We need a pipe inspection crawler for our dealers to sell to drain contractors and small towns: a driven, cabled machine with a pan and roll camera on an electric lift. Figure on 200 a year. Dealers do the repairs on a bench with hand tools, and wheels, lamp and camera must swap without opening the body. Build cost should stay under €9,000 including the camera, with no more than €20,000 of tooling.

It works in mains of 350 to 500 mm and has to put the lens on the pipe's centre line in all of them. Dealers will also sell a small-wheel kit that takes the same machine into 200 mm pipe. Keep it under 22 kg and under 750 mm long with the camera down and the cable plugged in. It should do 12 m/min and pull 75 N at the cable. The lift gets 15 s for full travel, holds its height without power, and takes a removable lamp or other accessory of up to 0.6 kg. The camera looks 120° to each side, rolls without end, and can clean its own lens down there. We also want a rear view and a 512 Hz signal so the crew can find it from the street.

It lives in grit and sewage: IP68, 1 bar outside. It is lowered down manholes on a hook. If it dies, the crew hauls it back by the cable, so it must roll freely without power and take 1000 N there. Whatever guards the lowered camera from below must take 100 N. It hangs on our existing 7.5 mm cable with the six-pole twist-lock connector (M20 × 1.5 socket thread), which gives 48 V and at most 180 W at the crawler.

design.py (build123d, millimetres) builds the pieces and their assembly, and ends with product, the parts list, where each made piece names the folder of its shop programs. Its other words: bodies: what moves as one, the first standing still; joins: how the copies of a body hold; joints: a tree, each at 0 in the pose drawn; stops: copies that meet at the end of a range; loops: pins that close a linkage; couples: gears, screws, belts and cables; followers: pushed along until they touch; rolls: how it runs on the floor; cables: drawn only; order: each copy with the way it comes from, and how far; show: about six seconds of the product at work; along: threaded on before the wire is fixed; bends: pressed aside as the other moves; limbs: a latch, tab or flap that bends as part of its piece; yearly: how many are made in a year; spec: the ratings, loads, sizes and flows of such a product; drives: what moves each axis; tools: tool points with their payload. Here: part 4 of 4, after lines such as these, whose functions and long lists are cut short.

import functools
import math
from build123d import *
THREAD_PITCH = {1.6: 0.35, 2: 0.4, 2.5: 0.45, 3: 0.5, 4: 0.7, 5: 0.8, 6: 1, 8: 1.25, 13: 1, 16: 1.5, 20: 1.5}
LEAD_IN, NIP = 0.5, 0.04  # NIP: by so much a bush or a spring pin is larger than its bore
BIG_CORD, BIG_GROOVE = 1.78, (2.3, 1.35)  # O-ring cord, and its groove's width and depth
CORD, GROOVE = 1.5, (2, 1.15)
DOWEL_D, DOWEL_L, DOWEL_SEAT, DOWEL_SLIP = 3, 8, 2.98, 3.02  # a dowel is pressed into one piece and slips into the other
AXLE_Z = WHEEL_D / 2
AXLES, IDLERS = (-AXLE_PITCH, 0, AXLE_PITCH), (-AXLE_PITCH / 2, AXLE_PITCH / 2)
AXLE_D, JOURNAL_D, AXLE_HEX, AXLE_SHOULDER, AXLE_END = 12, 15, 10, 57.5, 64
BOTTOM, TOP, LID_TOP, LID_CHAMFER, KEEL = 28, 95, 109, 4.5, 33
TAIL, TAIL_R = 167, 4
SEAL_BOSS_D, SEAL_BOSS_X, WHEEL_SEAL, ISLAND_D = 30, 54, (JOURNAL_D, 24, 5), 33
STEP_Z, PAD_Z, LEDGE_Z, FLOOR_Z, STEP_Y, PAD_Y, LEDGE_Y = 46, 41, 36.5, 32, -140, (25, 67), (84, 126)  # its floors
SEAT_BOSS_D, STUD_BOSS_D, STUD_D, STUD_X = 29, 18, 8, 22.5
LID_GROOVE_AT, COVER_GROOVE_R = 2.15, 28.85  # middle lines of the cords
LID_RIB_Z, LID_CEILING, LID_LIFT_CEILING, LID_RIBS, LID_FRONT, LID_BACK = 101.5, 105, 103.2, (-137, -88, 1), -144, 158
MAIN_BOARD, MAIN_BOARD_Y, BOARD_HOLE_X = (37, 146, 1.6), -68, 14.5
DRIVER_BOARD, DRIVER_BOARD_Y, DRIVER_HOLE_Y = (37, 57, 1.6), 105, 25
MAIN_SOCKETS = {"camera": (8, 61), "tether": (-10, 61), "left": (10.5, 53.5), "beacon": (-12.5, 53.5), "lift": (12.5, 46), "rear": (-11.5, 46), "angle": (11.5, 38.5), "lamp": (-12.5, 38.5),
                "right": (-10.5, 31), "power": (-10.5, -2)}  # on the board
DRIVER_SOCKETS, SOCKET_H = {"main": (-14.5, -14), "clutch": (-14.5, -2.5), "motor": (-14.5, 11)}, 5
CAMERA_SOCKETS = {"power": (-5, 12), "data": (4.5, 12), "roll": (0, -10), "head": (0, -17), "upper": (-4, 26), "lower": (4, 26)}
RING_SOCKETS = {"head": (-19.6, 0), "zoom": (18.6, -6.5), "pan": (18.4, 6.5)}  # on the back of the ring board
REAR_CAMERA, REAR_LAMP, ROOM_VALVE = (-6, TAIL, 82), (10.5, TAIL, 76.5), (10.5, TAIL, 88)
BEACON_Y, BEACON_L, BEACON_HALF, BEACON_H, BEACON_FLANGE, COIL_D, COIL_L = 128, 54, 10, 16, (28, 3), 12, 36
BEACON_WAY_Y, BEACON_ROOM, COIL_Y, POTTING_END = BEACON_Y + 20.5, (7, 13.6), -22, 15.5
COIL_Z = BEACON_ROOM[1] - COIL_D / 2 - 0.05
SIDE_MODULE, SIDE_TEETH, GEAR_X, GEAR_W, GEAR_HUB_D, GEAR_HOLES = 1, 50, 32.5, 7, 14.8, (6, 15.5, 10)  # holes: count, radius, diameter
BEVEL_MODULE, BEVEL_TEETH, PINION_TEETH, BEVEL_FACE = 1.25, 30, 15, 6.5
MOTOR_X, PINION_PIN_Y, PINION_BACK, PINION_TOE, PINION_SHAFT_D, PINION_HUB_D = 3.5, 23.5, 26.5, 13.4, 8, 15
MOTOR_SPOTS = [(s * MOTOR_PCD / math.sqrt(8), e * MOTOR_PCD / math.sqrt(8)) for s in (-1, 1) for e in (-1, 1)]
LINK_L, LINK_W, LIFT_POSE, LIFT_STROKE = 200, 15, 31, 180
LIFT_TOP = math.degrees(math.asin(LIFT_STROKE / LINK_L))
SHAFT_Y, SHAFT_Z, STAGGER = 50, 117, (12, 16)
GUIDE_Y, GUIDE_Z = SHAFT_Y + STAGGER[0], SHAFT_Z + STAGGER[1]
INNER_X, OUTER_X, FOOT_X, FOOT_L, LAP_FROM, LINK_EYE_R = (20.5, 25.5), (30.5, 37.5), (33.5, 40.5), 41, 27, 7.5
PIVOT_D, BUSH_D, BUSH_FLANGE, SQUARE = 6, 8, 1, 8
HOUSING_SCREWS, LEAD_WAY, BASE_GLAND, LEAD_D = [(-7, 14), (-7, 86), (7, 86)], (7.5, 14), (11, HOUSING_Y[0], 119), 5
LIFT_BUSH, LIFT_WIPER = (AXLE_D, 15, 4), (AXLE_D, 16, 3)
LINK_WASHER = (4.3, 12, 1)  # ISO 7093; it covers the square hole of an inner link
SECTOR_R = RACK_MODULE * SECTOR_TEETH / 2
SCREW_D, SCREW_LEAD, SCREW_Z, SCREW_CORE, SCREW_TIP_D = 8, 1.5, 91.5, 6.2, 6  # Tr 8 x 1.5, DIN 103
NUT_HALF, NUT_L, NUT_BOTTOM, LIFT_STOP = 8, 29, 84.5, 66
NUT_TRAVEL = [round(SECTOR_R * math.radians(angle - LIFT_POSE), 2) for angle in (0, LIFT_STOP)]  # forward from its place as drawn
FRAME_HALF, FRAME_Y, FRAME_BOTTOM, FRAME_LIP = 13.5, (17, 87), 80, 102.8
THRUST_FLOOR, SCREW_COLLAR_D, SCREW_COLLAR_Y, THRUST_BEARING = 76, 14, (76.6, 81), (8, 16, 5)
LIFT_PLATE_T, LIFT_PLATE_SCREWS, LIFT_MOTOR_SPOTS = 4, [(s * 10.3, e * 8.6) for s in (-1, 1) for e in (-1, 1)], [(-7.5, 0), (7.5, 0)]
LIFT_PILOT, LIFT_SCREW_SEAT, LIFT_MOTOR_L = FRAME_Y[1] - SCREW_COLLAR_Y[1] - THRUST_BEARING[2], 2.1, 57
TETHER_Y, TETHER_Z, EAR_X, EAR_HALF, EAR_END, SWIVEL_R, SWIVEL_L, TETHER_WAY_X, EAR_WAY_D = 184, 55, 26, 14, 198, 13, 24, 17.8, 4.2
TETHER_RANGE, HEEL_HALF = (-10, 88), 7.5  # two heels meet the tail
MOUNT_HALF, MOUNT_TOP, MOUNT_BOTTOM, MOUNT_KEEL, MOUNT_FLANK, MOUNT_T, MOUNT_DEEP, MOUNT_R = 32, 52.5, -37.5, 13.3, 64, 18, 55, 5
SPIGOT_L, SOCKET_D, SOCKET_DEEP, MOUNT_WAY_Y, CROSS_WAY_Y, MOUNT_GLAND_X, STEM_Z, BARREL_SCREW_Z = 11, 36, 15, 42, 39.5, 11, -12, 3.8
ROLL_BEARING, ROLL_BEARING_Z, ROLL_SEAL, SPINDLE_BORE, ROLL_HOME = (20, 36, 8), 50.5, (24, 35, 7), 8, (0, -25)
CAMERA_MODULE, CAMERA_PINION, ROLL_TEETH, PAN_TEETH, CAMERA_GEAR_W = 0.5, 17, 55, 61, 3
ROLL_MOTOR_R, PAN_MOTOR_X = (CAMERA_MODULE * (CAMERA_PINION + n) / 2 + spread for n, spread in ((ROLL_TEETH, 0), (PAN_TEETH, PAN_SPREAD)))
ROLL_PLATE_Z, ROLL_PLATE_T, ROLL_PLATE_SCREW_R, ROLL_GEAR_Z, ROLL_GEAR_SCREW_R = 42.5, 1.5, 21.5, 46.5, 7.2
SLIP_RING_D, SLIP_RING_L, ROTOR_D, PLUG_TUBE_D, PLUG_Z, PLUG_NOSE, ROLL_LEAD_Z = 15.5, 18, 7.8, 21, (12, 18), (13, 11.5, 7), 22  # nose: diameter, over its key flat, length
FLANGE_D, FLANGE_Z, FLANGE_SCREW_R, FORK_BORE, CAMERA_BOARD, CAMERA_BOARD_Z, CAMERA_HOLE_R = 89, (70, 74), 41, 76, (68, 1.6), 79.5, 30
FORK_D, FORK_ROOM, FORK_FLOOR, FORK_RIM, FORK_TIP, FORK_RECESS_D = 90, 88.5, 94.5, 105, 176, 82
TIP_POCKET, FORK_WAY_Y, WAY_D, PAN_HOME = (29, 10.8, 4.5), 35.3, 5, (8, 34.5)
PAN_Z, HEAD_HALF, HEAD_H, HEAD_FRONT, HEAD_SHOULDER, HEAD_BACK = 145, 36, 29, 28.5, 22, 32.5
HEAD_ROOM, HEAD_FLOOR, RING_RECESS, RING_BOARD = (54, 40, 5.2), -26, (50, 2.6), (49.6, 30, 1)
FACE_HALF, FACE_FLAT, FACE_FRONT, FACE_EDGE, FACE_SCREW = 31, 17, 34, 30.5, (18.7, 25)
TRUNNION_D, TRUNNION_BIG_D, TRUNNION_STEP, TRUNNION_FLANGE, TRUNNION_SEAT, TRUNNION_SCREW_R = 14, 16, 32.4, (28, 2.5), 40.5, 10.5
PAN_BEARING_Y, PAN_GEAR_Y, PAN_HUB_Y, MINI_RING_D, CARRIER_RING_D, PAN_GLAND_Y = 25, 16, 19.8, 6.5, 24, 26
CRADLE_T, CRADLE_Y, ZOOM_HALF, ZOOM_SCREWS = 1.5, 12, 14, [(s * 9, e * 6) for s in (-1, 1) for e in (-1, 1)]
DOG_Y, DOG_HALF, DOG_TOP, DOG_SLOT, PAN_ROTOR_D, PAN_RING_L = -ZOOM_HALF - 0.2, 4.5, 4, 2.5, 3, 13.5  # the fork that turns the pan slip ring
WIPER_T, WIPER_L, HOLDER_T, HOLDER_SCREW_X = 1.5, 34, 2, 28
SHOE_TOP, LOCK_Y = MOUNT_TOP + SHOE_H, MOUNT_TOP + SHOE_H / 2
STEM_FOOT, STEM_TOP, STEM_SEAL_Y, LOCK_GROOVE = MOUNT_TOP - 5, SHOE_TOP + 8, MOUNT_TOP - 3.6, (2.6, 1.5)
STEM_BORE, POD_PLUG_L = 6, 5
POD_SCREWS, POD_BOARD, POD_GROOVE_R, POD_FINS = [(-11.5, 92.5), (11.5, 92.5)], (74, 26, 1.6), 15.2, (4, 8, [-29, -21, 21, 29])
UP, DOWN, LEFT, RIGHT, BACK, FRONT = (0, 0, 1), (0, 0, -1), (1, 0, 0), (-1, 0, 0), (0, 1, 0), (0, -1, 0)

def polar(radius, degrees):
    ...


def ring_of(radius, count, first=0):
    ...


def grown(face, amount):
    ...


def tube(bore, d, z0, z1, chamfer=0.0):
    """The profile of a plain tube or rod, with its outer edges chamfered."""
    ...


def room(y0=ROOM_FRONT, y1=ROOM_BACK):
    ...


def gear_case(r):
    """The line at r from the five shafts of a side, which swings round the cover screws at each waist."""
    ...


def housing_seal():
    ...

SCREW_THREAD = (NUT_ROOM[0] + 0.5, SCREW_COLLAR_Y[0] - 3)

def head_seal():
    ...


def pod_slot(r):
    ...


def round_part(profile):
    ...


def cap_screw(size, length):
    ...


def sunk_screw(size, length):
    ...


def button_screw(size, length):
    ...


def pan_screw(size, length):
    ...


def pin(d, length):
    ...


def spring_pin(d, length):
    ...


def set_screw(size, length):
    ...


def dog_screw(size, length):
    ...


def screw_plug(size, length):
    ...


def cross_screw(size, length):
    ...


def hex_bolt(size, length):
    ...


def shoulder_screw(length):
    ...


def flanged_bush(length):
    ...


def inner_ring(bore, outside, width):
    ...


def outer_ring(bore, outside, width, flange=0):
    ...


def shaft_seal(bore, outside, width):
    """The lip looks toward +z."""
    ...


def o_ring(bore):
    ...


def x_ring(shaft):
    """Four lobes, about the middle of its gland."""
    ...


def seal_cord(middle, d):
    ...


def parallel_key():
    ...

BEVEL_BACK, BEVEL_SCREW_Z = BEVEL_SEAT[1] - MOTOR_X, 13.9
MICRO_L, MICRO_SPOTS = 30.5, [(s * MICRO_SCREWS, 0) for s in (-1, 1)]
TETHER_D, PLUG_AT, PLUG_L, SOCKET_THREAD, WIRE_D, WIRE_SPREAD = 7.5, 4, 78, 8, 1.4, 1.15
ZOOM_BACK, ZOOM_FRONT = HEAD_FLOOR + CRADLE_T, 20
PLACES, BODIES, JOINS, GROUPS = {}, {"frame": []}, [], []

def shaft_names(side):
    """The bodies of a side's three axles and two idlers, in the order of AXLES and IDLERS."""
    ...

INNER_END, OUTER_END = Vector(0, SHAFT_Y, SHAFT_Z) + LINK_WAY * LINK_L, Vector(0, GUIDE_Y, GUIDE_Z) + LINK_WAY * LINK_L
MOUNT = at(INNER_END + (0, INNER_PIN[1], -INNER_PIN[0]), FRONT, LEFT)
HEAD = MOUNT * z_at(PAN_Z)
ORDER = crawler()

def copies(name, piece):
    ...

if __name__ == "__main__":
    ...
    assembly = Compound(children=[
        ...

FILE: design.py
        *copies("Outer ring 20x36", outer_ring(*ROLL_BEARING)),  # Outer ring 20x36
        *copies("Inner ring 20x36", inner_ring(*ROLL_BEARING)),  # Inner ring 20x36
        *copies("Thrust bearing race", round_part(tube(THRUST_BEARING[0], THRUST_BEARING[1] - 0.2, 0, 3.2))),  # Thrust bearing race
        *copies("Thrust bearing seat", round_part(tube(THRUST_BEARING[0] + 0.2, THRUST_BEARING[1], 3.25, THRUST_BEARING[2]))),  # Thrust bearing seat
        *copies("Thrust washer", round_part(tube(8.4, THRUST_BEARING[1], 0, 0.5))),  # Thrust washer
        *copies("Shaft seal 12x16", shaft_seal(*LIFT_WIPER)),  # Shaft seal 12x16
        *copies("Shaft seal 15x24", shaft_seal(*WHEEL_SEAL)),  # Shaft seal 15x24
        *copies("Shaft seal 24x35", shaft_seal(*ROLL_SEAL)),  # Shaft seal 24x35
        *copies("X-ring 12", x_ring(AXLE_D)),  # X-ring 12
        *copies("X-ring 14", x_ring(TRUNNION_D)),  # X-ring 14
        *copies("X-ring 15", x_ring(JOURNAL_D)),  # X-ring 15
        *copies("X-ring 24", x_ring(ROLL_SEAL[0])),  # X-ring 24
        *copies("Lid seal", seal_cord(grown(room(), LID_GROOVE_AT), BIG_CORD)),  # Lid seal
        *copies("Cover seal", seal_cord(gear_case(COVER_GROOVE_R), BIG_CORD)),  # Cover seal
        *copies("Housing seal", seal_cord(housing_seal(), CORD)),  # Housing seal
        *copies("Head seal", seal_cord(head_seal(), CORD)),  # Head seal
        *copies("Pod seal", seal_cord(pod_slot(POD_GROOVE_R), CORD)),  # Pod seal
        *copies("Idler bush", round_part(tube(STUD_D + 0.03, 12 + NIP, 0, 8, 0.3))),  # Idler bush
        *copies("Lift bush", round_part(tube(AXLE_D + 0.02, LIFT_BUSH[1] + NIP, 0, LIFT_BUSH[2], 0.3))),  # Lift bush
        *copies("Screw bush", round_part(tube(SCREW_TIP_D + 0.02, BUSH_D + NIP, 0, 6, 0.3))),  # Screw bush
        *copies("Short bush", flanged_bush(6)),  # Short bush
        *copies("Long bush", flanged_bush(8)),  # Long bush
        *copies("Short shoulder screw", shoulder_screw(6)),  # Short shoulder screw
        *copies("Long shoulder screw", shoulder_screw(8)),  # Long shoulder screw

        *copies("Key", parallel_key()),  # Key
        *copies("Wheel washer", round_part(tube(6.4, 18, 0, 1.6))),  # Wheel washer
        *copies("Washer M4", round_part(tube(*LINK_WASHER[:2], 0, LINK_WASHER[2]))),  # Washer M4
        *copies("O-ring 9.5x1.5", o_ring(9.5)),  # O-ring 9.5x1.5
        *copies("O-ring 11.5x1.5", o_ring(11.5)),  # O-ring 11.5x1.5
        *copies("O-ring 13.5x1.5", o_ring(13.5)),  # O-ring 13.5x1.5
        *copies("O-ring 17x1.5", o_ring(17)),  # O-ring 17x1.5
        *copies("O-ring 49.5x1.5", o_ring(49.5)),  # O-ring 49.5x1.5
        *copies("O-ring 73.5x1.5", o_ring(73.5)),  # O-ring 73.5x1.5
        *copies("Pin 3x8", pin(DOWEL_D, DOWEL_L)),  # Pin 3x8
        *copies("Pin 8x18", pin(8, 18)),  # Pin 8x18
        *copies("Spring pin 3x14", spring_pin(3, 14)),  # Spring pin 3x14
        *copies("Spring pin 3x18", spring_pin(3, 18)),  # Spring pin 3x18
        *copies("Cap screw M1.6x3", cap_screw(1.6, 3)),  # Cap screw M1.6x3
        *copies("Cap screw M2x5", cap_screw(2, 5)),  # Cap screw M2x5
        *copies("Cap screw M2.5x8", cap_screw(2.5, 8)),  # Cap screw M2.5x8
        *copies("Cap screw M2.5x12", cap_screw(2.5, 12)),  # Cap screw M2.5x12
        *copies("Cap screw M3x4", cap_screw(3, 4)),  # Cap screw M3x4
        *copies("Cap screw M3x10", cap_screw(3, 10)),  # Cap screw M3x10
        *copies("Cap screw M3x25", cap_screw(3, 25)),  # Cap screw M3x25
        *copies("Cap screw M4x10", cap_screw(4, 10)),  # Cap screw M4x10
        *copies("Cap screw M4x16", cap_screw(4, 16)),  # Cap screw M4x16
        *copies("Countersunk screw M2.5x5", sunk_screw(2.5, 5)),  # Countersunk screw M2.5x5
        *copies("Countersunk screw M2.5x6", sunk_screw(2.5, 6)),  # Countersunk screw M2.5x6
        *copies("Countersunk screw M2.5x8", sunk_screw(2.5, 8)),  # Countersunk screw M2.5x8
        *copies("Countersunk screw M2.5x10", sunk_screw(2.5, 10)),  # Countersunk screw M2.5x10
        *copies("Countersunk screw M2.5x25", sunk_screw(2.5, 25)),  # Countersunk screw M2.5x25
        *copies("Countersunk screw M3x8", sunk_screw(3, 8)),  # Countersunk screw M3x8
        *copies("Countersunk screw M3x10", sunk_screw(3, 10)),  # Countersunk screw M3x10
        *copies("Countersunk screw M3x12", sunk_screw(3, 12)),  # Countersunk screw M3x12
        *copies("Countersunk screw M3x20", sunk_screw(3, 20)),  # Countersunk screw M3x20
        *copies("Cross screw M2.5x10", cross_screw(2.5, 10)),  # Cross screw M2.5x10
        *copies("Cross screw M3x8", cross_screw(3, 8)),  # Cross screw M3x8
        *copies("Cross screw M4x10", cross_screw(4, 10)),  # Cross screw M4x10
        *copies("Button screw M3x8", button_screw(3, 8)),  # Button screw M3x8
        *copies("Button screw M3x10", button_screw(3, 10)),  # Button screw M3x10
        *copies("Button screw M4x8", button_screw(4, 8)),  # Button screw M4x8
        *copies("Pan screw M2.5x5", pan_screw(2.5, 5)),  # Pan screw M2.5x5
        *copies("Lock screw", dog_screw(4, 6)),  # Lock screw
        *copies("Trunnion plug", screw_plug(8, 4.5)),  # Trunnion plug
        *copies("Set screw M2x2", set_screw(2, 2)),  # Set screw M2x2
        *copies("Set screw M2.5x3", set_screw(2.5, 3)),  # Set screw M2.5x3
        *copies("Set screw M3x5", set_screw(3, 5)),  # Set screw M3x5
        *copies("Set screw M3x6", set_screw(3, 6)),  # Set screw M3x6
        *copies("Sealing cap screw M2.5x30", cap_screw(2.5, 30)),  # Sealing cap screw M2.5x30
        *copies("Sealing cap screw M5x6", cap_screw(5, 6)),  # Sealing cap screw M5x6
        *copies("Sealing countersunk screw M2.5x12", sunk_screw(2.5, 12)),  # Sealing countersunk screw M2.5x12
        *copies("Hexagon bolt M5x12", hex_bolt(5, 12)),  # Hexagon bolt M5x12
        *copies("Hexagon bolt M6x12", hex_bolt(6, 12)),  # Hexagon bolt M6x12
        *copies("Hexagon bolt M6x65", hex_bolt(6, 65)),  # Hexagon bolt M6x65
    ])


# ==== Product

BRASS, ALLOY, STAINLESS, GEAR_STEEL = "brass C360", "aluminium 6061-T6", "stainless steel 303", "alloy steel 42CrMo4"
BLACK, RED = "#17171a anodised aluminium", "#a3122a anodised aluminium"
MADE = {
    ("brass CC754S", "brass"): ["Body"],
    (BRASS, "brass"): ["Roll gear", "Pan gear", "Camera pinion"],
    (ALLOY, "aluminium"): ["Lid", "Motor carrier", "Motor bulkhead", "Screw frame", "Lift motor plate", "Camera barrel", "Roll spindle", "Roll motor plate", "Camera fork", "Small hub", "Pod shoe"],
    (ALLOY, BLACK): ["Wheel hub", "Lift housing", "Camera mount", "Camera head", "Wiper holder", "Pod bezel", "Pod body"],
    (ALLOY, RED): ["Wheel spacer", "Wheel sleeve"],
    (STAINLESS, "stainless steel"): ["Side cover", "Wheel cap", "Tether pin", "Tether swivel", "Left lug", "Right lug",
                                     "Strap anchor", "Trunnion", "Seal carrier", "Tip plate", "Face plate", "Pod stem", "Pod blank"],
    ("stainless steel 420", "stainless steel"): ["Axle", "Drive axle", "Lift shaft", "Seal sleeve"],
    ("stainless steel 304", "blackened steel"): ["Inner link", "Outer link"],
    ("stainless steel 304", "stainless steel"): ["Scoop", "Strap clamp", "Motor cradle"],
    (GEAR_STEEL, "steel"): ["Axle gear", "Idler gear", "Pinion shaft", "Lift sector", "Lift screw"],
    ("phosphor bronze", "bronze"): ["Rack nut"],
    ("rubber NR", "black rubber"): ["Tyre"],
    ("rubber NR", "#a3122a rubber"): ["Small tyre"],
    ("rubber EPDM", "black rubber"): ["Wiper blade", "Tip gasket"],
    ("PA12", "black plastic"): ["Beacon cover"],
    ("acrylic", "clear"): ["Lamp window"],
    ("fabric", "#9aa0a6 fabric"): ["Strap"],
    ("FR4", "green"): ["Main board", "Driver board", "Camera board"],
    ("FR4", "black"): ["Ring board"],
    ("FR4", "white"): ["Tip board", "Pod board"],
}
# Screws without a locking patch are set with medium threadlocker. Patches, threadlocker and the rings of the sealing screws aren't drawn
STANDARDS = {"Cap screw": "ISO4762 {}", "Countersunk screw": "ISO10642 {}", "Button screw": "ISO7380 {}", "Pan screw": "ISO7045 {}", "O-ring": "ORING {}",
             "Set screw": "ISO4026 {} with locking patch", "Hexagon bolt": "ISO4017 {} with locking patch",
             "Sealing cap screw": "ISO4762 {} sealing screw, with a ring under its head", "Sealing countersunk screw": "ISO10642 {} sealing screw, with a ring under its head"}


def male(size, length, top=0):
    return [{"male": True, "d": size, "pitch": THREAD_PITCH[size], "from": [0, 0, top], "to": [0, 0, -length]}]


def female(size, spots, z0, z1):
    return [{"male": False, "d": size, "pitch": THREAD_PITCH[size], "from": [x, y, z0], "to": [x, y, z1]} for x, y in spots]


def bought(name, finish, grams=None, threads=None, material=None):
    return {key: value for key, value in {"bought": name, "finish": finish, "grams": grams, "threads": threads, "material": material}.items() if value}


def rubber(name):
    return bought(name, "black rubber", material="rubber NBR")


DRIVE_MOTOR = "brushless planetary gear motor 32 mm, 48 V, 50 W, 45:1, 76 rpm, 2.4 N m, Hall sensors"
CLUTCH = "electromagnetic tooth clutch 31 mm, 48 V, 4 W, 5 N m, open without power"
LIFT_MOTOR = "planetary gear motor 22 mm, 12 V, 70 rpm, 0.8 N m"
MICRO_MOTOR = "micro metal gear motor 12 mm, 12 V, 1000:1, 30 rpm, 0.2 N m, slip clutch at 0.25 N m, two-channel encoder 3.3 V"
POTENTIOMETER, TETHER_CONNECTOR = "hollow-shaft potentiometer 10 k, bore 15", "twist-lock tether connector, 6 poles, 5 A, IP68, with strain termination"
ROLL_RING, PAN_RING, THRUST = "capsule slip ring 15.5 mm, 12 ways, 2 A, rotor with a flat", "capsule slip ring 6.5 mm, 12 ways, 1 A", "thrust ball bearing F8-16M, 8 x 16 x 5"
BEARINGS = {**{size: f"BEARING {size}" for size in ("6801", "6802", "6901", "6902")}, "F688": "flanged ball bearing F688 2Z, 8 x 16 x 5", "F6801": "flanged ball bearing F6801 2Z, 12 x 21 x 5",
            "20x36": "crossed roller bearing RB2008, 20 x 36 x 8"}
BOUGHT = {
    "Drive motor": bought(DRIVE_MOTOR, "steel", 355, female(3, MOTOR_SPOTS, 0, -6)), "Drive motor shaft": bought(DRIVE_MOTOR, "steel"),
    "Clutch field": bought(CLUTCH, "zinc steel", 55), "Clutch rotor": bought(CLUTCH, "zinc steel", 50),
    # Both bevel gears are stock gears, which their seller bores and cross-drills; their teeth are lofted
    "Bevel wheel": bought("bevel gear, module 1.25, 30 teeth, hardened steel, 10 mm hexagon bore", "blackened steel", material="steel C45",
                          threads=[{"male": False, "d": 3, "pitch": 0.5, "from": [0, 11, BEVEL_SCREW_Z], "to": [0, AXLE_HEX / 2, BEVEL_SCREW_Z]}]),
    "Bevel pinion": bought("bevel gear, module 1.25, 15 teeth, hardened steel, 8 mm bore, hub ground 15 m5", "blackened steel", material="steel C45"),
    "Lift motor": bought(LIFT_MOTOR, "steel", 105, female(2, LIFT_MOTOR_SPOTS, 0, -4)), "Lift motor shaft": bought(LIFT_MOTOR, "steel"),
    "Potentiometer": bought(POTENTIOMETER, "blue plastic", 2), "Potentiometer rotor": bought(POTENTIOMETER, "white plastic", 1),
    "Micro motor": bought(MICRO_MOTOR, "steel", 11, female(1.6, MICRO_SPOTS, 0, -2.2)), "Micro motor shaft": bought(MICRO_MOTOR, "steel", 1),
    "Roll slip ring": bought(ROLL_RING, "black plastic", 7), "Roll slip ring rotor": bought(ROLL_RING, "black plastic", 2),
    "Pan slip ring": bought(PAN_RING, "black plastic", 2), "Pan slip ring rotor": bought(PAN_RING, "black plastic", 0.5),
    "Zoom block": bought("colour block camera, 10x optical zoom, autofocus, 12 V, 2 W", "black plastic", 70, female(2.5, ZOOM_SCREWS, ZOOM_BACK, ZOOM_BACK + 5)),
    "Lens window": bought("sapphire window 32 x 2.5, anti-reflection coated", "#56809f glass", material="glass"),
    "Tip lens": bought("glass lens 10 mm, flood", "#f0c88a glass", material="glass"),
    "Pod optic": bought("LED collimator lens 21.5 mm, 25 degrees, with holder", "#e6e2c0 glass", material="acrylic"),
    "Rear camera": bought("sealed rear-view camera M16 with lamps, 12 V, 1.5 W", "black plastic", 14, male(16, 16)),
    "Pressure lamp": bought("sealed indicator LED M6, red, 3.3 V", "red plastic", 2, male(6, 10)),
    "Feed-through": bought("cable gland M6, cable 1 to 2 mm, IP68, nickel-plated brass", "nickel", 2, male(6, 5)), "Wire seal": rubber("wire seal 4.2 x 4, for four wires of 1.4 mm, nbr"),
    "Beacon potting": bought("epoxy potting resin", "black plastic", 4), "Home magnet": bought("samarium-cobalt magnet 5 x 5", "steel", 0.8),
    "Wire bush": bought("nylon insulating bush 6 x 9 x 9", "white plastic", material="PA6"),
    **{f"{size} wire sleeve": bought(f"nylon insulating bush 4.2 x 5 x {length}", "white plastic", material="PA6") for size, length in (("Short", 2), ("Long", 4))},
    "Spacer": bought("spacer 3.2 x 6 x 1.2, stainless A2", "stainless steel", material="stainless steel 304"),
    "Pod socket": bought("keyed miniature socket 6 mm, 2 poles, 2 A, potted, IP68 unmated", "black plastic", 0.3), "Pod plug": bought("keyed miniature plug 6 mm, 2 poles, 2 A, potted, IP68 unmated", "black plastic", 0.3),
    "Beacon coil": bought("512 Hz sonde coil on ferrite, 12 x 36, 12 V, 0.5 W", "copper", 22),
    "Fill valve": bought("fill valve M6 with sealing ring and cap, stainless", "stainless steel", 2, male(6, 5)),
    "Cable gland": bought("cable gland M8, cable 3 to 5 mm, IP68, nickel-plated brass", "nickel", 8, male(8, 5.5)),
    "Tether socket": bought(TETHER_CONNECTOR, "stainless steel", 35, male(20, SOCKET_THREAD)), "Tether plug": bought(TETHER_CONNECTOR, "stainless steel", 90),
    "Camera socket": bought("keyed blind-mate socket, 8 poles, 3 A, on a vented contact plate", "black plastic", 9), "Camera plug": bought("keyed blind-mate plug, 8 poles, 3 A", "black plastic", 5),
    "Shaft seal 12x16": rubber("rotary shaft seal 12 x 16 x 3, type G, nbr"), "Shaft seal 15x24": rubber("rotary shaft seal 15 x 24 x 5, type AS, nbr"),
    "Shaft seal 24x35": rubber("rotary shaft seal 24 x 35 x 7, type AS, nbr"),
    **{f"X-ring {shaft}": rubber(f"X-ring 1.78 for a shaft of {shaft} mm, NBR 70, greased") for shaft in (AXLE_D, TRUNNION_D, JOURNAL_D, ROLL_SEAL[0])},
    "Thrust bearing race": bought(THRUST, "steel", 2.5), "Thrust bearing seat": bought(THRUST, "steel", 1.5),
    "Thrust washer": bought("bronze shim washer 8.4 x 16 x 0.5", "bronze", material="phosphor bronze"), "Screw bush": bought("sintered bronze bush 6 x 8 x 6", "bronze", material="sintered bronze"),
    "Lock screw": bought("set screw M4 x 6 with dog point and locking patch, ISO 4028, stainless A2", "stainless steel", threads=male(4, 4), material="stainless steel 304"),
    "Trunnion plug": bought("screw plug M8 x 4.5 with a sealing ring under its head, stainless A2", "stainless steel", threads=male(8, 4.5), material="stainless steel 304"),
    "Lid seal": rubber("O-ring 220 x 1.78, NBR 70"), "Cover seal": rubber("O-ring 196 x 1.78, NBR 70"),
    "Housing seal": rubber("O-ring 68 x 1.5, NBR 70"), "Head seal": rubber("O-ring 60 x 1.5, NBR 70"), "Pod seal": rubber("O-ring 59 x 1.5, NBR 70"),
    "Idler bush": bought("sintered bronze bush 8 x 12 x 8, sized to 8 E7 after pressing", "bronze", material="sintered bronze"),
    "Lift bush": bought("sintered bronze bush 12 x 15 x 4", "bronze", material="sintered bronze"),
    "Short bush": bought("dry-running polymer flange bush 6 x 8 x 6", "dark grey plastic", 0.3), "Long bush": bought("dry-running polymer flange bush 6 x 8 x 8", "dark grey plastic", 0.4),
    "Short shoulder screw": bought("shoulder screw 6 x 6, M5, stainless A2", "stainless steel", threads=male(5, 6), material="stainless steel 304"),
    "Long shoulder screw": bought("shoulder screw 6 x 8, M5, stainless A2", "stainless steel", threads=male(5, 6), material="stainless steel 304"),
    "Key": bought("parallel key DIN6885 A 4 x 4 x 8, steel C45", "steel", material="steel C45"),
    "Wheel washer": bought("large washer ISO 7093 M6, stainless A2", "stainless steel", material="stainless steel 304"),
    "Washer M4": bought("large washer ISO 7093 M4, stainless A2", "stainless steel", material="stainless steel 304"),
    **{f"Cross screw M{size}x{length}": bought(f"countersunk screw M{size} x {length}, cross recess, stainless A2", "stainless steel", threads=male(size, length, -0.62 * size), material="stainless steel 304")
       for size, length in ((2.5, 10), (3, 8), (4, 10))},
    **{f"{ring} ring {size}": {"bought": name, "finish": "steel"} for size, name in BEARINGS.items() for ring in ("Outer", "Inner")},
    **{name: {"bought": STANDARDS[kind].format(size), "finish": "black rubber" if kind == "O-ring" else "stainless steel"}
       for name in PLACES for kind, _, size in [name.rpartition(" ")] if kind in STANDARDS},
    **{f"Pin {d}x{length}": bought(f"hardened dowel pin {d} m6 x {length}, steel, ISO 8734", "steel", material="bearing steel 100Cr6") for d, length in ((DOWEL_D, DOWEL_L), (STUD_D, 18))},
    # A coiled pin is 3.11 to 3.25 across before it is driven in, and bears 7.6 kN in double shear; it is drawn as a closed tube
    **{f"Spring pin 3x{length}": bought(f"coiled spring pin 3 x {length}, heavy duty, ISO 8748", "steel", material="spring steel") for length in (14, 18)},
}


def hinge(name, on, moves, point, axis, **more):
    return {"name": name, "type": "hinge", "on": on, "moves": moves, "at": [round(v, 3) for v in point], "axis": list(axis), **more}


def gearing(follows, drive, ratio, *between):
    return {"follows": follows, "drive": drive, "ratio": ratio, "between": list(between)}


JOINTS, COUPLES, WHEELS = [], [], []
for n, (side, s) in enumerate((("left", 1), ("right", -1))):
    axles, idlers = shaft_names(side)
    train = [(body, f"Axle gear-{3 * n + k + 1}", s * y) for k, (body, y) in enumerate(zip(axles, AXLES))]
    train += [(body, f"Idler gear-{2 * n + k + 1}", s * y) for k, (body, y) in enumerate(zip(idlers, IDLERS))]
    train.sort(key=lambda shaft: shaft[2])
    drive = f"{side} drive"  # counted at the front axle; the motor turns the middle one, at the same speed
    JOINTS += [hinge(body if k else drive, "frame", body, (s * GEAR_X, y, AXLE_Z), LEFT) for k, (body, _, y) in enumerate(train)]
    JOINTS.append(hinge(f"{side} pinion", "frame", f"{side} pinion", (s * MOTOR_X, s * PINION_BACK, AXLE_Z), BACK))
    COUPLES += [gearing(b[0], a[0] if k else drive, -1, b[1], a[1]) for k, (a, b) in enumerate(zip(train, train[1:]))]
    # The clutch is drawn engaged, so motor shaft and pinion are one body
    COUPLES.append(gearing(f"{side} pinion", axles[1], -BEVEL_TEETH / PINION_TEETH, f"Bevel pinion-{n + 1}", f"Bevel wheel-{n + 1}"))
    WHEELS += [[joint, *[copy for copy in BODIES[body] if copy.startswith("Tyre")]] for joint, body in ((drive, train[0][0]), (train[-1][0],) * 2)]

AXIS = MOUNT.position


def cable(d, colour, *runs):
    """runs: (body, its frame, points)."""
    spots = [(body, (frame * Pos(p)).position) for body, frame, points in runs for p in points]
    ways = [spots[min(k + 1, len(spots) - 1)][1] - spots[max(k - 1, 0)][1] for k in range(len(spots))]
    return {"d": d, "finish": f"{colour} rubber", "through": [[body, [round(v, 2) for v in p], [round(v, 3) for v in way.normalized()]] for (body, p), way in zip(spots, ways)]}


def inside(*points, turn=Location()):
    return "frame", turn, points


def main_socket(name, height=SOCKET_H):
    """The last two points of a lead that goes up into a socket of the main board."""
    x, y = MAIN_SOCKETS[name]
    return [(-x, MAIN_BOARD_Y + y, LID_RIB_Z - MAIN_BOARD[2] - drop) for drop in (height + 3, height)]


def service_loop(x, z, turn, width):
    """Forward along a wall and back, so that the lid can lie beside the body with its plugs in."""
    back = x - math.copysign(width, x)
    return [(x, 15, z), (x, turn + width / 2, z), ((x + back) / 2, turn, z), (back, turn + width / 2, z)]


def driver_socket(name):
    x, y = DRIVER_SOCKETS[name]
    return [(x - 1.5, DRIVER_BOARD_Y + y, LEDGE_Z + DRIVER_BOARD[2] + SOCKET_H + 8), (x, DRIVER_BOARD_Y + y, LEDGE_Z + DRIVER_BOARD[2] + SOCKET_H)]


def camera_socket(name):
    return *CAMERA_SOCKETS[name], CAMERA_BOARD_Z + CAMERA_BOARD[1] + 3


def ring_socket(name):
    return *RING_SOCKETS[name], HEAD_FRONT - RING_RECESS[1] - 3


def tether_wire(aside, up, colour, socket):
    """One of the four that lie side by side from the tether's socket through swivel, pin and ear: two short cores of AWG 22, the data pair and the video pair."""
    r, lane = 5, TETHER_Y + 1.2
    bend = lambda centre, turn, angles: [Vector(*centre, TETHER_Z + up) + Vector(*polar(r - turn * aside, a)) for a in angles]
    run = [(TETHER_WAY_X, y, TETHER_Z) for y in (TETHER_Y - 8, TAIL + 6, TAIL - 2, 159)] + [(17, 150, 62), (17, 146, 78), (16.5, 132, 85)]
    loop = service_loop(16.5 + aside, 85 + up, -112 - aside, 14 + 2 * aside)
    return cable(WIRE_D, colour, ("tether", Location(), [(aside, TETHER_Y + y, TETHER_Z + up) for y in (SWIVEL_L - SOCKET_THREAD, 10)]),
                 inside(*bend((r, lane + r), 1, (180, 225, 270)), *bend((TETHER_WAY_X - r, lane - r), -1, (90, 45, 0)), *[(x + aside, y, z + up) for x, y, z in run], *loop, *socket))


def lift_lead(aside, colour):
    """The power pair or the signal pairs, from where the lead's jacket ends in each gland."""
    shift = lambda points: [(x + aside, y, z) for x, y, z in points]
    return [cable(1.6, colour, inside(*shift([*main_socket("camera")[::-1], (-4, 0, 88), (5, 11, 92), (*LEAD_WAY, 103), (8, 15, 113), (10.5, 11.5, 118.5), BASE_GLAND]))),
            cable(1.6, colour, ("mount", MOUNT, shift([(MOUNT_GLAND_X, MOUNT_WAY_Y, -MOUNT_DEEP), (MOUNT_GLAND_X, MOUNT_WAY_Y - 1, STEM_Z - 5.5), (5.5, CROSS_WAY_Y, STEM_Z),
                                                       (0, CROSS_WAY_Y - 6, STEM_Z), (0, 14, STEM_Z), (0, 2, -7), (0, 0, 0)])))]


# Supply: 48 V, 4 A through the tether; the stop button at the surface cuts it, and both clutches open. Connector and main fuse 5 A; the peak is 3.7 A.
# The tether's two power cores are AWG 16. The surface unit makes up their drop, and its RS-485 port is isolated; a suppressor behind the fuse takes the rise when a load drops off.
# 48 V: two driver boards, each with a brushless motor (0.7 A; the controller reads a shunt and limits it to 1.4 A), its Hall sensors and a clutch (0.1 A).
# 12 V, 3 A from the main board's converter: lift motor (0.8 A; its bridge limits it to 1.2 A), beacon, rear camera, and, behind a resettable fuse of 1.5 A, the lead up the lift
#   to the lamp pod (0.2 A) and, through the roll slip ring, the camera board: roll and pan motors (0.2 A each), tip lamps,
#   and, behind a resettable fuse of 0.75 A and the pan slip ring, the zoom block and the ring of lamps.
# 3.3 V on main, driver and camera boards: controllers, RS-485, lift potentiometer, pressure sensors (30 bar absolute), inclinometer, pressure lamp,
#   both encoders (two channels each; the roll motor's through the slip ring), and a Hall sensor on each of camera and ring board, which finds its axis' home magnet.
# Video has a return of its own from each camera, and goes up the tether balanced. Tether poles: 48 V, ground, data pair, video pair.
# A lead is drawn as one cable round all the cores of its plug; the beacon's and the lamps' have two
TURNED, TETHER_END = Rot(0, 0, 180), TETHER_Y + SWIVEL_L + PLUG_L
POWER_END, SIGNAL_END = [(5, -80, 84), *main_socket("power", 10)], [(3, -25, 85), *main_socket("tether")]
CABLES = [
    cable(TETHER_D, "grey", ("tether", Location(), [(0, TETHER_END - 10, TETHER_Z), (0, TETHER_END + 10, TETHER_Z)]),
          inside((-18, 380, 68), (-44, 440, 135), (-73, 450, 225), (-103, 450, 355), (-128, 450, 478), (-153, 450, 600))),
    *[tether_wire(*spot, colour, end) for spot, colour, end in zip(ring_of(WIRE_SPREAD, 4, 45), ("red", "black", "green", "white"), (POWER_END, POWER_END, SIGNAL_END, SIGNAL_END))],
    cable(3, "blue", inside(*driver_socket("main")[::-1], (-18.2, 89, 70), (-17, 72, 85.5), *service_loop(-17, 85.5, -80, 18), (-4, -35, 84.5), (-9.5, -20, 85.5), *main_socket("left"))),
    cable(3, "blue", inside(*driver_socket("main")[::-1], (-18.2, 93, 70), (-16, 112, 82), (-3, 134, 82), (10, 116, 82), (4, 80, 82), (-7, 47, 84), turn=TURNED), inside(*main_socket("right"))),
    *[cable(3.5, "yellow", inside((-5.7, 142, 72.7), (-11.5, 137, 77), (-14.6, 124, 77), (-14.6, 92, 76), (-14.6, 79, 65), (-14.6, 90, 54), (-14.6, 106, 54), driver_socket("motor")[1], turn=turn))
      for turn in (Location(), TURNED)],
    *[cable(1.2, "white", inside((-11.8, 54, 66), (-16, 53, 69), (-18.5, 55, 77), (-18.8, 63, 81.5), (-18.8, 80, 80), (-18.5, 118, 72), (-18.5, 122, 63), (-18.5, 108, 58), *driver_socket("clutch"), turn=turn))
      for turn in (Location(), TURNED)],
    cable(1.4, "red", inside((-4, FRAME_Y[1] + LIFT_PLATE_T + LIFT_MOTOR_L, SCREW_Z), (-5, 152, 93), (-11, 155, 95), (-16, 146, 96), (-16, 20, 95), (-16, -12, 89), *main_socket("lift"))),
    cable(1.2, "white", inside((-7.7, 42.5, 109.7), (-9, 40, 105), (-9.2, 38, 101), (-11.5, 37, 98), (-16, 34, 97.5), (-18.5, 26, 97), (-18.5, 10, 93), (-17.5, -22, 89), *main_socket("angle"))),
    cable(1.2, "white", inside((0, BEACON_Y + POTTING_END, LID_TOP + COIL_Z + 2), (0, BEACON_WAY_Y - 1.3, 117.6), *[(0, BEACON_WAY_Y, z) for z in (114, 109, 104)], (3, 151, 99), (10, 151, 97), (16, 140, 97), (16, 20, 95),
                               (16, -7, 89), *main_socket("beacon"))),
    cable(2, "black", inside((REAR_CAMERA[0], TAIL - 16, REAR_CAMERA[2]), (-3, 147, 80.5), (6, 145.5, 81), (14.5, 136, 87.5), (18, 120, 88.5), *service_loop(18, 88.5, -60, 13), (6, -32, 88), *main_socket("rear"))),
    cable(1, "green", inside((REAR_LAMP[0], TAIL - 10, REAR_LAMP[2]), (11, 152, 78), (17, 140, 91), (19, 120, 91), *service_loop(19, 91, -62, 18), (5, -38, 89), *main_socket("lamp"))),
    *lift_lead(-0.8, "red"), *lift_lead(0.8, "black"),
    cable(LEAD_D, "black", inside(BASE_GLAND, (BASE_GLAND[0], -9, BASE_GLAND[2]), (15, -25, 133), (15, -18, 154)), ("lift", Location(), [(15, 6, 178), (15, 10, 206), (15, -16, 230)]),
          ("mount", MOUNT, [(12, MOUNT_WAY_Y, -MOUNT_DEEP - 30), (MOUNT_GLAND_X, MOUNT_WAY_Y, -MOUNT_DEEP - 14), (MOUNT_GLAND_X, MOUNT_WAY_Y, -MOUNT_DEEP)])),
    cable(1.2, "red", ("mount", MOUNT, [(-2, 0, 0), (-2, 3, -8), (0, 14, STEM_Z - 1.6), (0, 30, STEM_Z - 1.6), (0, STEM_FOOT - POD_PLUG_L, STEM_Z - 1.6)])),
    cable(1.2, "red", ("mount", MOUNT, [(0, STEM_FOOT + POD_PLUG_L, STEM_Z), (0, 74, STEM_Z), (0, 80, -7), (0, 81, -POD_BOARD[2])])),
    cable(3, "black", ("mount", MOUNT, [(-3, 0, PLUG_Z[1]), (-3, 0, ROLL_PLATE_Z + ROLL_PLATE_T - SLIP_RING_L)])),
    cable(1.6, "white", ("mount", MOUNT, [(6, ROLL_MOTOR_R, 16), (13, 14, 18), (17, 5, 21), (11, 0.3, ROLL_LEAD_Z - 0.5), (5, 0, ROLL_LEAD_Z), (1.5, 0, ROLL_PLATE_Z + ROLL_PLATE_T - SLIP_RING_L)])),
    *[cable(1.6, "black", ("camera", MOUNT, [(x, y, ROLL_GEAR_Z + CAMERA_GEAR_W), (x, y, 80), (2.5 * x, 2.5 * y, 86), camera_socket(name)]))
      for name, (x, y) in zip(("data", "power", "roll"), ring_of(1.8, 3, 30))],
    cable(2, "black", ("camera", MOUNT, [camera_socket("head"), (0, -23, 86.5), (-0.6, -31, 86.5), (-0.6, -FORK_WAY_Y, 92), (-0.6, -FORK_WAY_Y, PAN_Z - 6), (0, -PAN_GEAR_Y - PAN_RING_L, PAN_Z)])),
    cable(1, "red", ("camera", MOUNT, [camera_socket("upper"), (-2, 31, 86), (0, FORK_WAY_Y, 90), (0, FORK_WAY_Y, FORK_TIP - TIP_POCKET[2])])),
    cable(1, "red", ("camera", MOUNT, [camera_socket("lower"), (18, 20, 87.5), (26, 0, 87.5), (16, -24, 87.5), (4, -32, 87), (1.2, -FORK_WAY_Y, 91), (1.2, -FORK_WAY_Y, FORK_TIP - TIP_POCKET[2])])),
    cable(2, "black", ("head", HEAD, [(0, -15.2, PAN_ROTOR_D / 2), (0, -15.6, 6), (-5, -17, 12), (-15, -16, 14), (-19.6, -6, 16), ring_socket("head")])),
    cable(1.4, "white", ("head", HEAD, [(PAN_MOTOR_X, -16.5, 6), (22, -12, 11), (21, 2, 14), ring_socket("pan")])),
    cable(1.4, "black", ("head", HEAD, [(ZOOM_HALF, -10, 10), (18, -8, 14), ring_socket("zoom")])),
]


PIECES = {name: {"folder": name.lower().replace(" ", "_"), "material": material, "finish": finish} for (material, finish), names in MADE.items() for name in names}
PIECES["Lift screw"]["threads"] = [{"male": True, "d": SCREW_D, "pitch": SCREW_LEAD, "from": [0, 0, SCREW_THREAD[0]], "to": [0, 0, SCREW_THREAD[1]]}]
PIECES["Rack nut"]["threads"] = [{"male": False, "d": SCREW_D, "pitch": SCREW_LEAD, "from": [0, NUT_L / 2, SCREW_Z], "to": [0, -NUT_L / 2, SCREW_Z]}]

product = {
    "name": "Six-wheel pipe inspection crawler with lift and pan and roll camera",
    "yearly": 200,
    "pieces": {**PIECES, **BOUGHT},
    "bodies": BODIES,
    "joins": JOINS,
    "joints": JOINTS + [
        hinge("lift", "frame", "lift", (0, SHAFT_Y, SHAFT_Z), RIGHT, range=[-LIFT_POSE, round(LIFT_TOP - LIFT_POSE, 1)]),
        {"name": "lift nut", "type": "slide", "on": "frame", "moves": "lift nut", "at": [0, SHAFT_Y, SCREW_Z], "axis": list(FRONT), "range": NUT_TRAVEL},
        hinge("lift screw", "frame", "lift screw", (0, SHAFT_Y, SCREW_Z), BACK),
        hinge("mount pivot", "lift", "mount", INNER_END, RIGHT),
        *[hinge(f"{side} guide", "frame", f"{side} guide", (s * FOOT_X[0], GUIDE_Y, GUIDE_Z), RIGHT) for side, s in (("left", 1), ("right", -1))],
        hinge("camera roll", "mount", "camera", AXIS + (0, -ROLL_BEARING_Z, 0), FRONT),
        hinge("roll pinion", "mount", "roll pinion", AXIS + (0, -ROLL_GEAR_Z, ROLL_MOTOR_R), FRONT),
        hinge("camera pan", "camera", "head", HEAD.position, UP),
        hinge("pan pinion", "head", "pan pinion", HEAD.position + (PAN_MOTOR_X, 0, PAN_GEAR_Y), UP),
        hinge("tether hinge", "frame", "tether", (0, TETHER_Y, TETHER_Z), LEFT, range=list(TETHER_RANGE), holds_by=["O-ring 17x1.5-1", "Body-1"]),  # the tether pulls it round
    ],
    "stops": [*[{"joint": "lift nut", "at": end, "between": ["Rack nut-1", "Screw frame-1"]} for end in NUT_TRAVEL],
              *[{"joint": "tether hinge", "at": end, "between": ["Tether swivel-1", "Body-1"]} for end in TETHER_RANGE]],
    "loops": [{"between": [f"{side} guide", "mount"], "at": [s * OUTER_X[0], round(OUTER_END.Y, 3), round(OUTER_END.Z, 3)], "axis": list(RIGHT)} for side, s in (("left", 1), ("right", -1))],
    "couples": COUPLES + [
        gearing("lift nut", "lift", round(math.radians(SECTOR_R), 5), "Rack nut-1", "Lift sector-1"),
        gearing("lift screw", "lift nut", 360 / SCREW_LEAD, "Lift screw-1", "Rack nut-1"),
        gearing("roll pinion", "camera roll", -ROLL_TEETH / CAMERA_PINION, "Camera pinion-1", "Roll gear-1"),
        gearing("pan pinion", "camera pan", PAN_TEETH / CAMERA_PINION, "Camera pinion-2", "Pan gear-1"),
    ],
    "rolls": {"along": list(FRONT), "wheels": WHEELS},
    "limbs": [{"name": "wiper", "of": "Wiper blade-1", "box": [[-WIPER_L, HOLDER_T, -1], [WIPER_L, 20, WIPER_T + 1]], "at": [0, round(AXIS.Y - FORK_FLOOR - HOLDER_T, 2), round(AXIS.Z, 2)], "axis": list(DOWN), "range": [0, 88]}],
    "followers": [{"joint": "wiper", "between": ["wiper", "Camera head-1", "Face plate-1"], "toward": -1}],
    "bends": [["wiper", "Lens window-1"]],
    "drives": [
        *[{"joint": f"{side} drive", "by": [f"Drive motor-{n}", f"Drive motor shaft-{n}"], "rated": 4, "peak": 8, "speed": 228} for n, side in enumerate(("left", "right"), 1)],
        {"joint": "lift", "by": ["Lift motor-1", "Lift motor shaft-1"], "rated": 8, "peak": 12, "speed": 5.4},
        {"joint": "camera roll", "by": ["Micro motor-1", "Micro motor shaft-1"], "rated": 0.55, "peak": 0.7, "speed": 55},
        {"joint": "camera pan", "by": ["Micro motor-2", "Micro motor shaft-2"], "rated": 0.5, "peak": 0.8, "speed": 50},
    ],
    "tools": [{"on": "Lens window-1", "at": [0, round(HEAD.position.Y - FACE_FRONT, 2), round(AXIS.Z, 2)], "payload_kg": 0},
              {"on": "Pod shoe-1", "at": [0, round(AXIS.Y - STEM_Z, 2), round(AXIS.Z + SHOE_TOP, 2)], "payload_kg": 0.6}],  # with the camera and pod as drawn, 2.5 kg on the lift
    "cables": CABLES,
    "order": ORDER,
    "show": [
        {"move": {"lift": -LIFT_POSE}, "seconds": 1},
        {"light": True, "move": {"roll": 250}, "seconds": 1.5},
        {"move": {"lift": 30}, "seconds": 1.5},
        {"move": {"camera pan": 90}, "seconds": 0.8},
        {"move": {"camera roll": 360}, "seconds": 2},
        {"move": {"camera pan": 0, "lift": 0, "roll": 0}, "seconds": 1.5},
    ],
    "spec": {
        "grams": 16300,
        "volts": 48, "watts": 180, "ip": 68,
        "loads": [{"joint": "lift", "newton_metres": 8}, {"joint": "left drive", "newton_metres": 8}, {"in": "Body-1", "bar": 1},
                  {"on": "Tether swivel-1", "newtons": 1000, "way": list(BACK)}, {"on": "Scoop-1", "newtons": 100, "way": list(DOWN)}],
    },
}
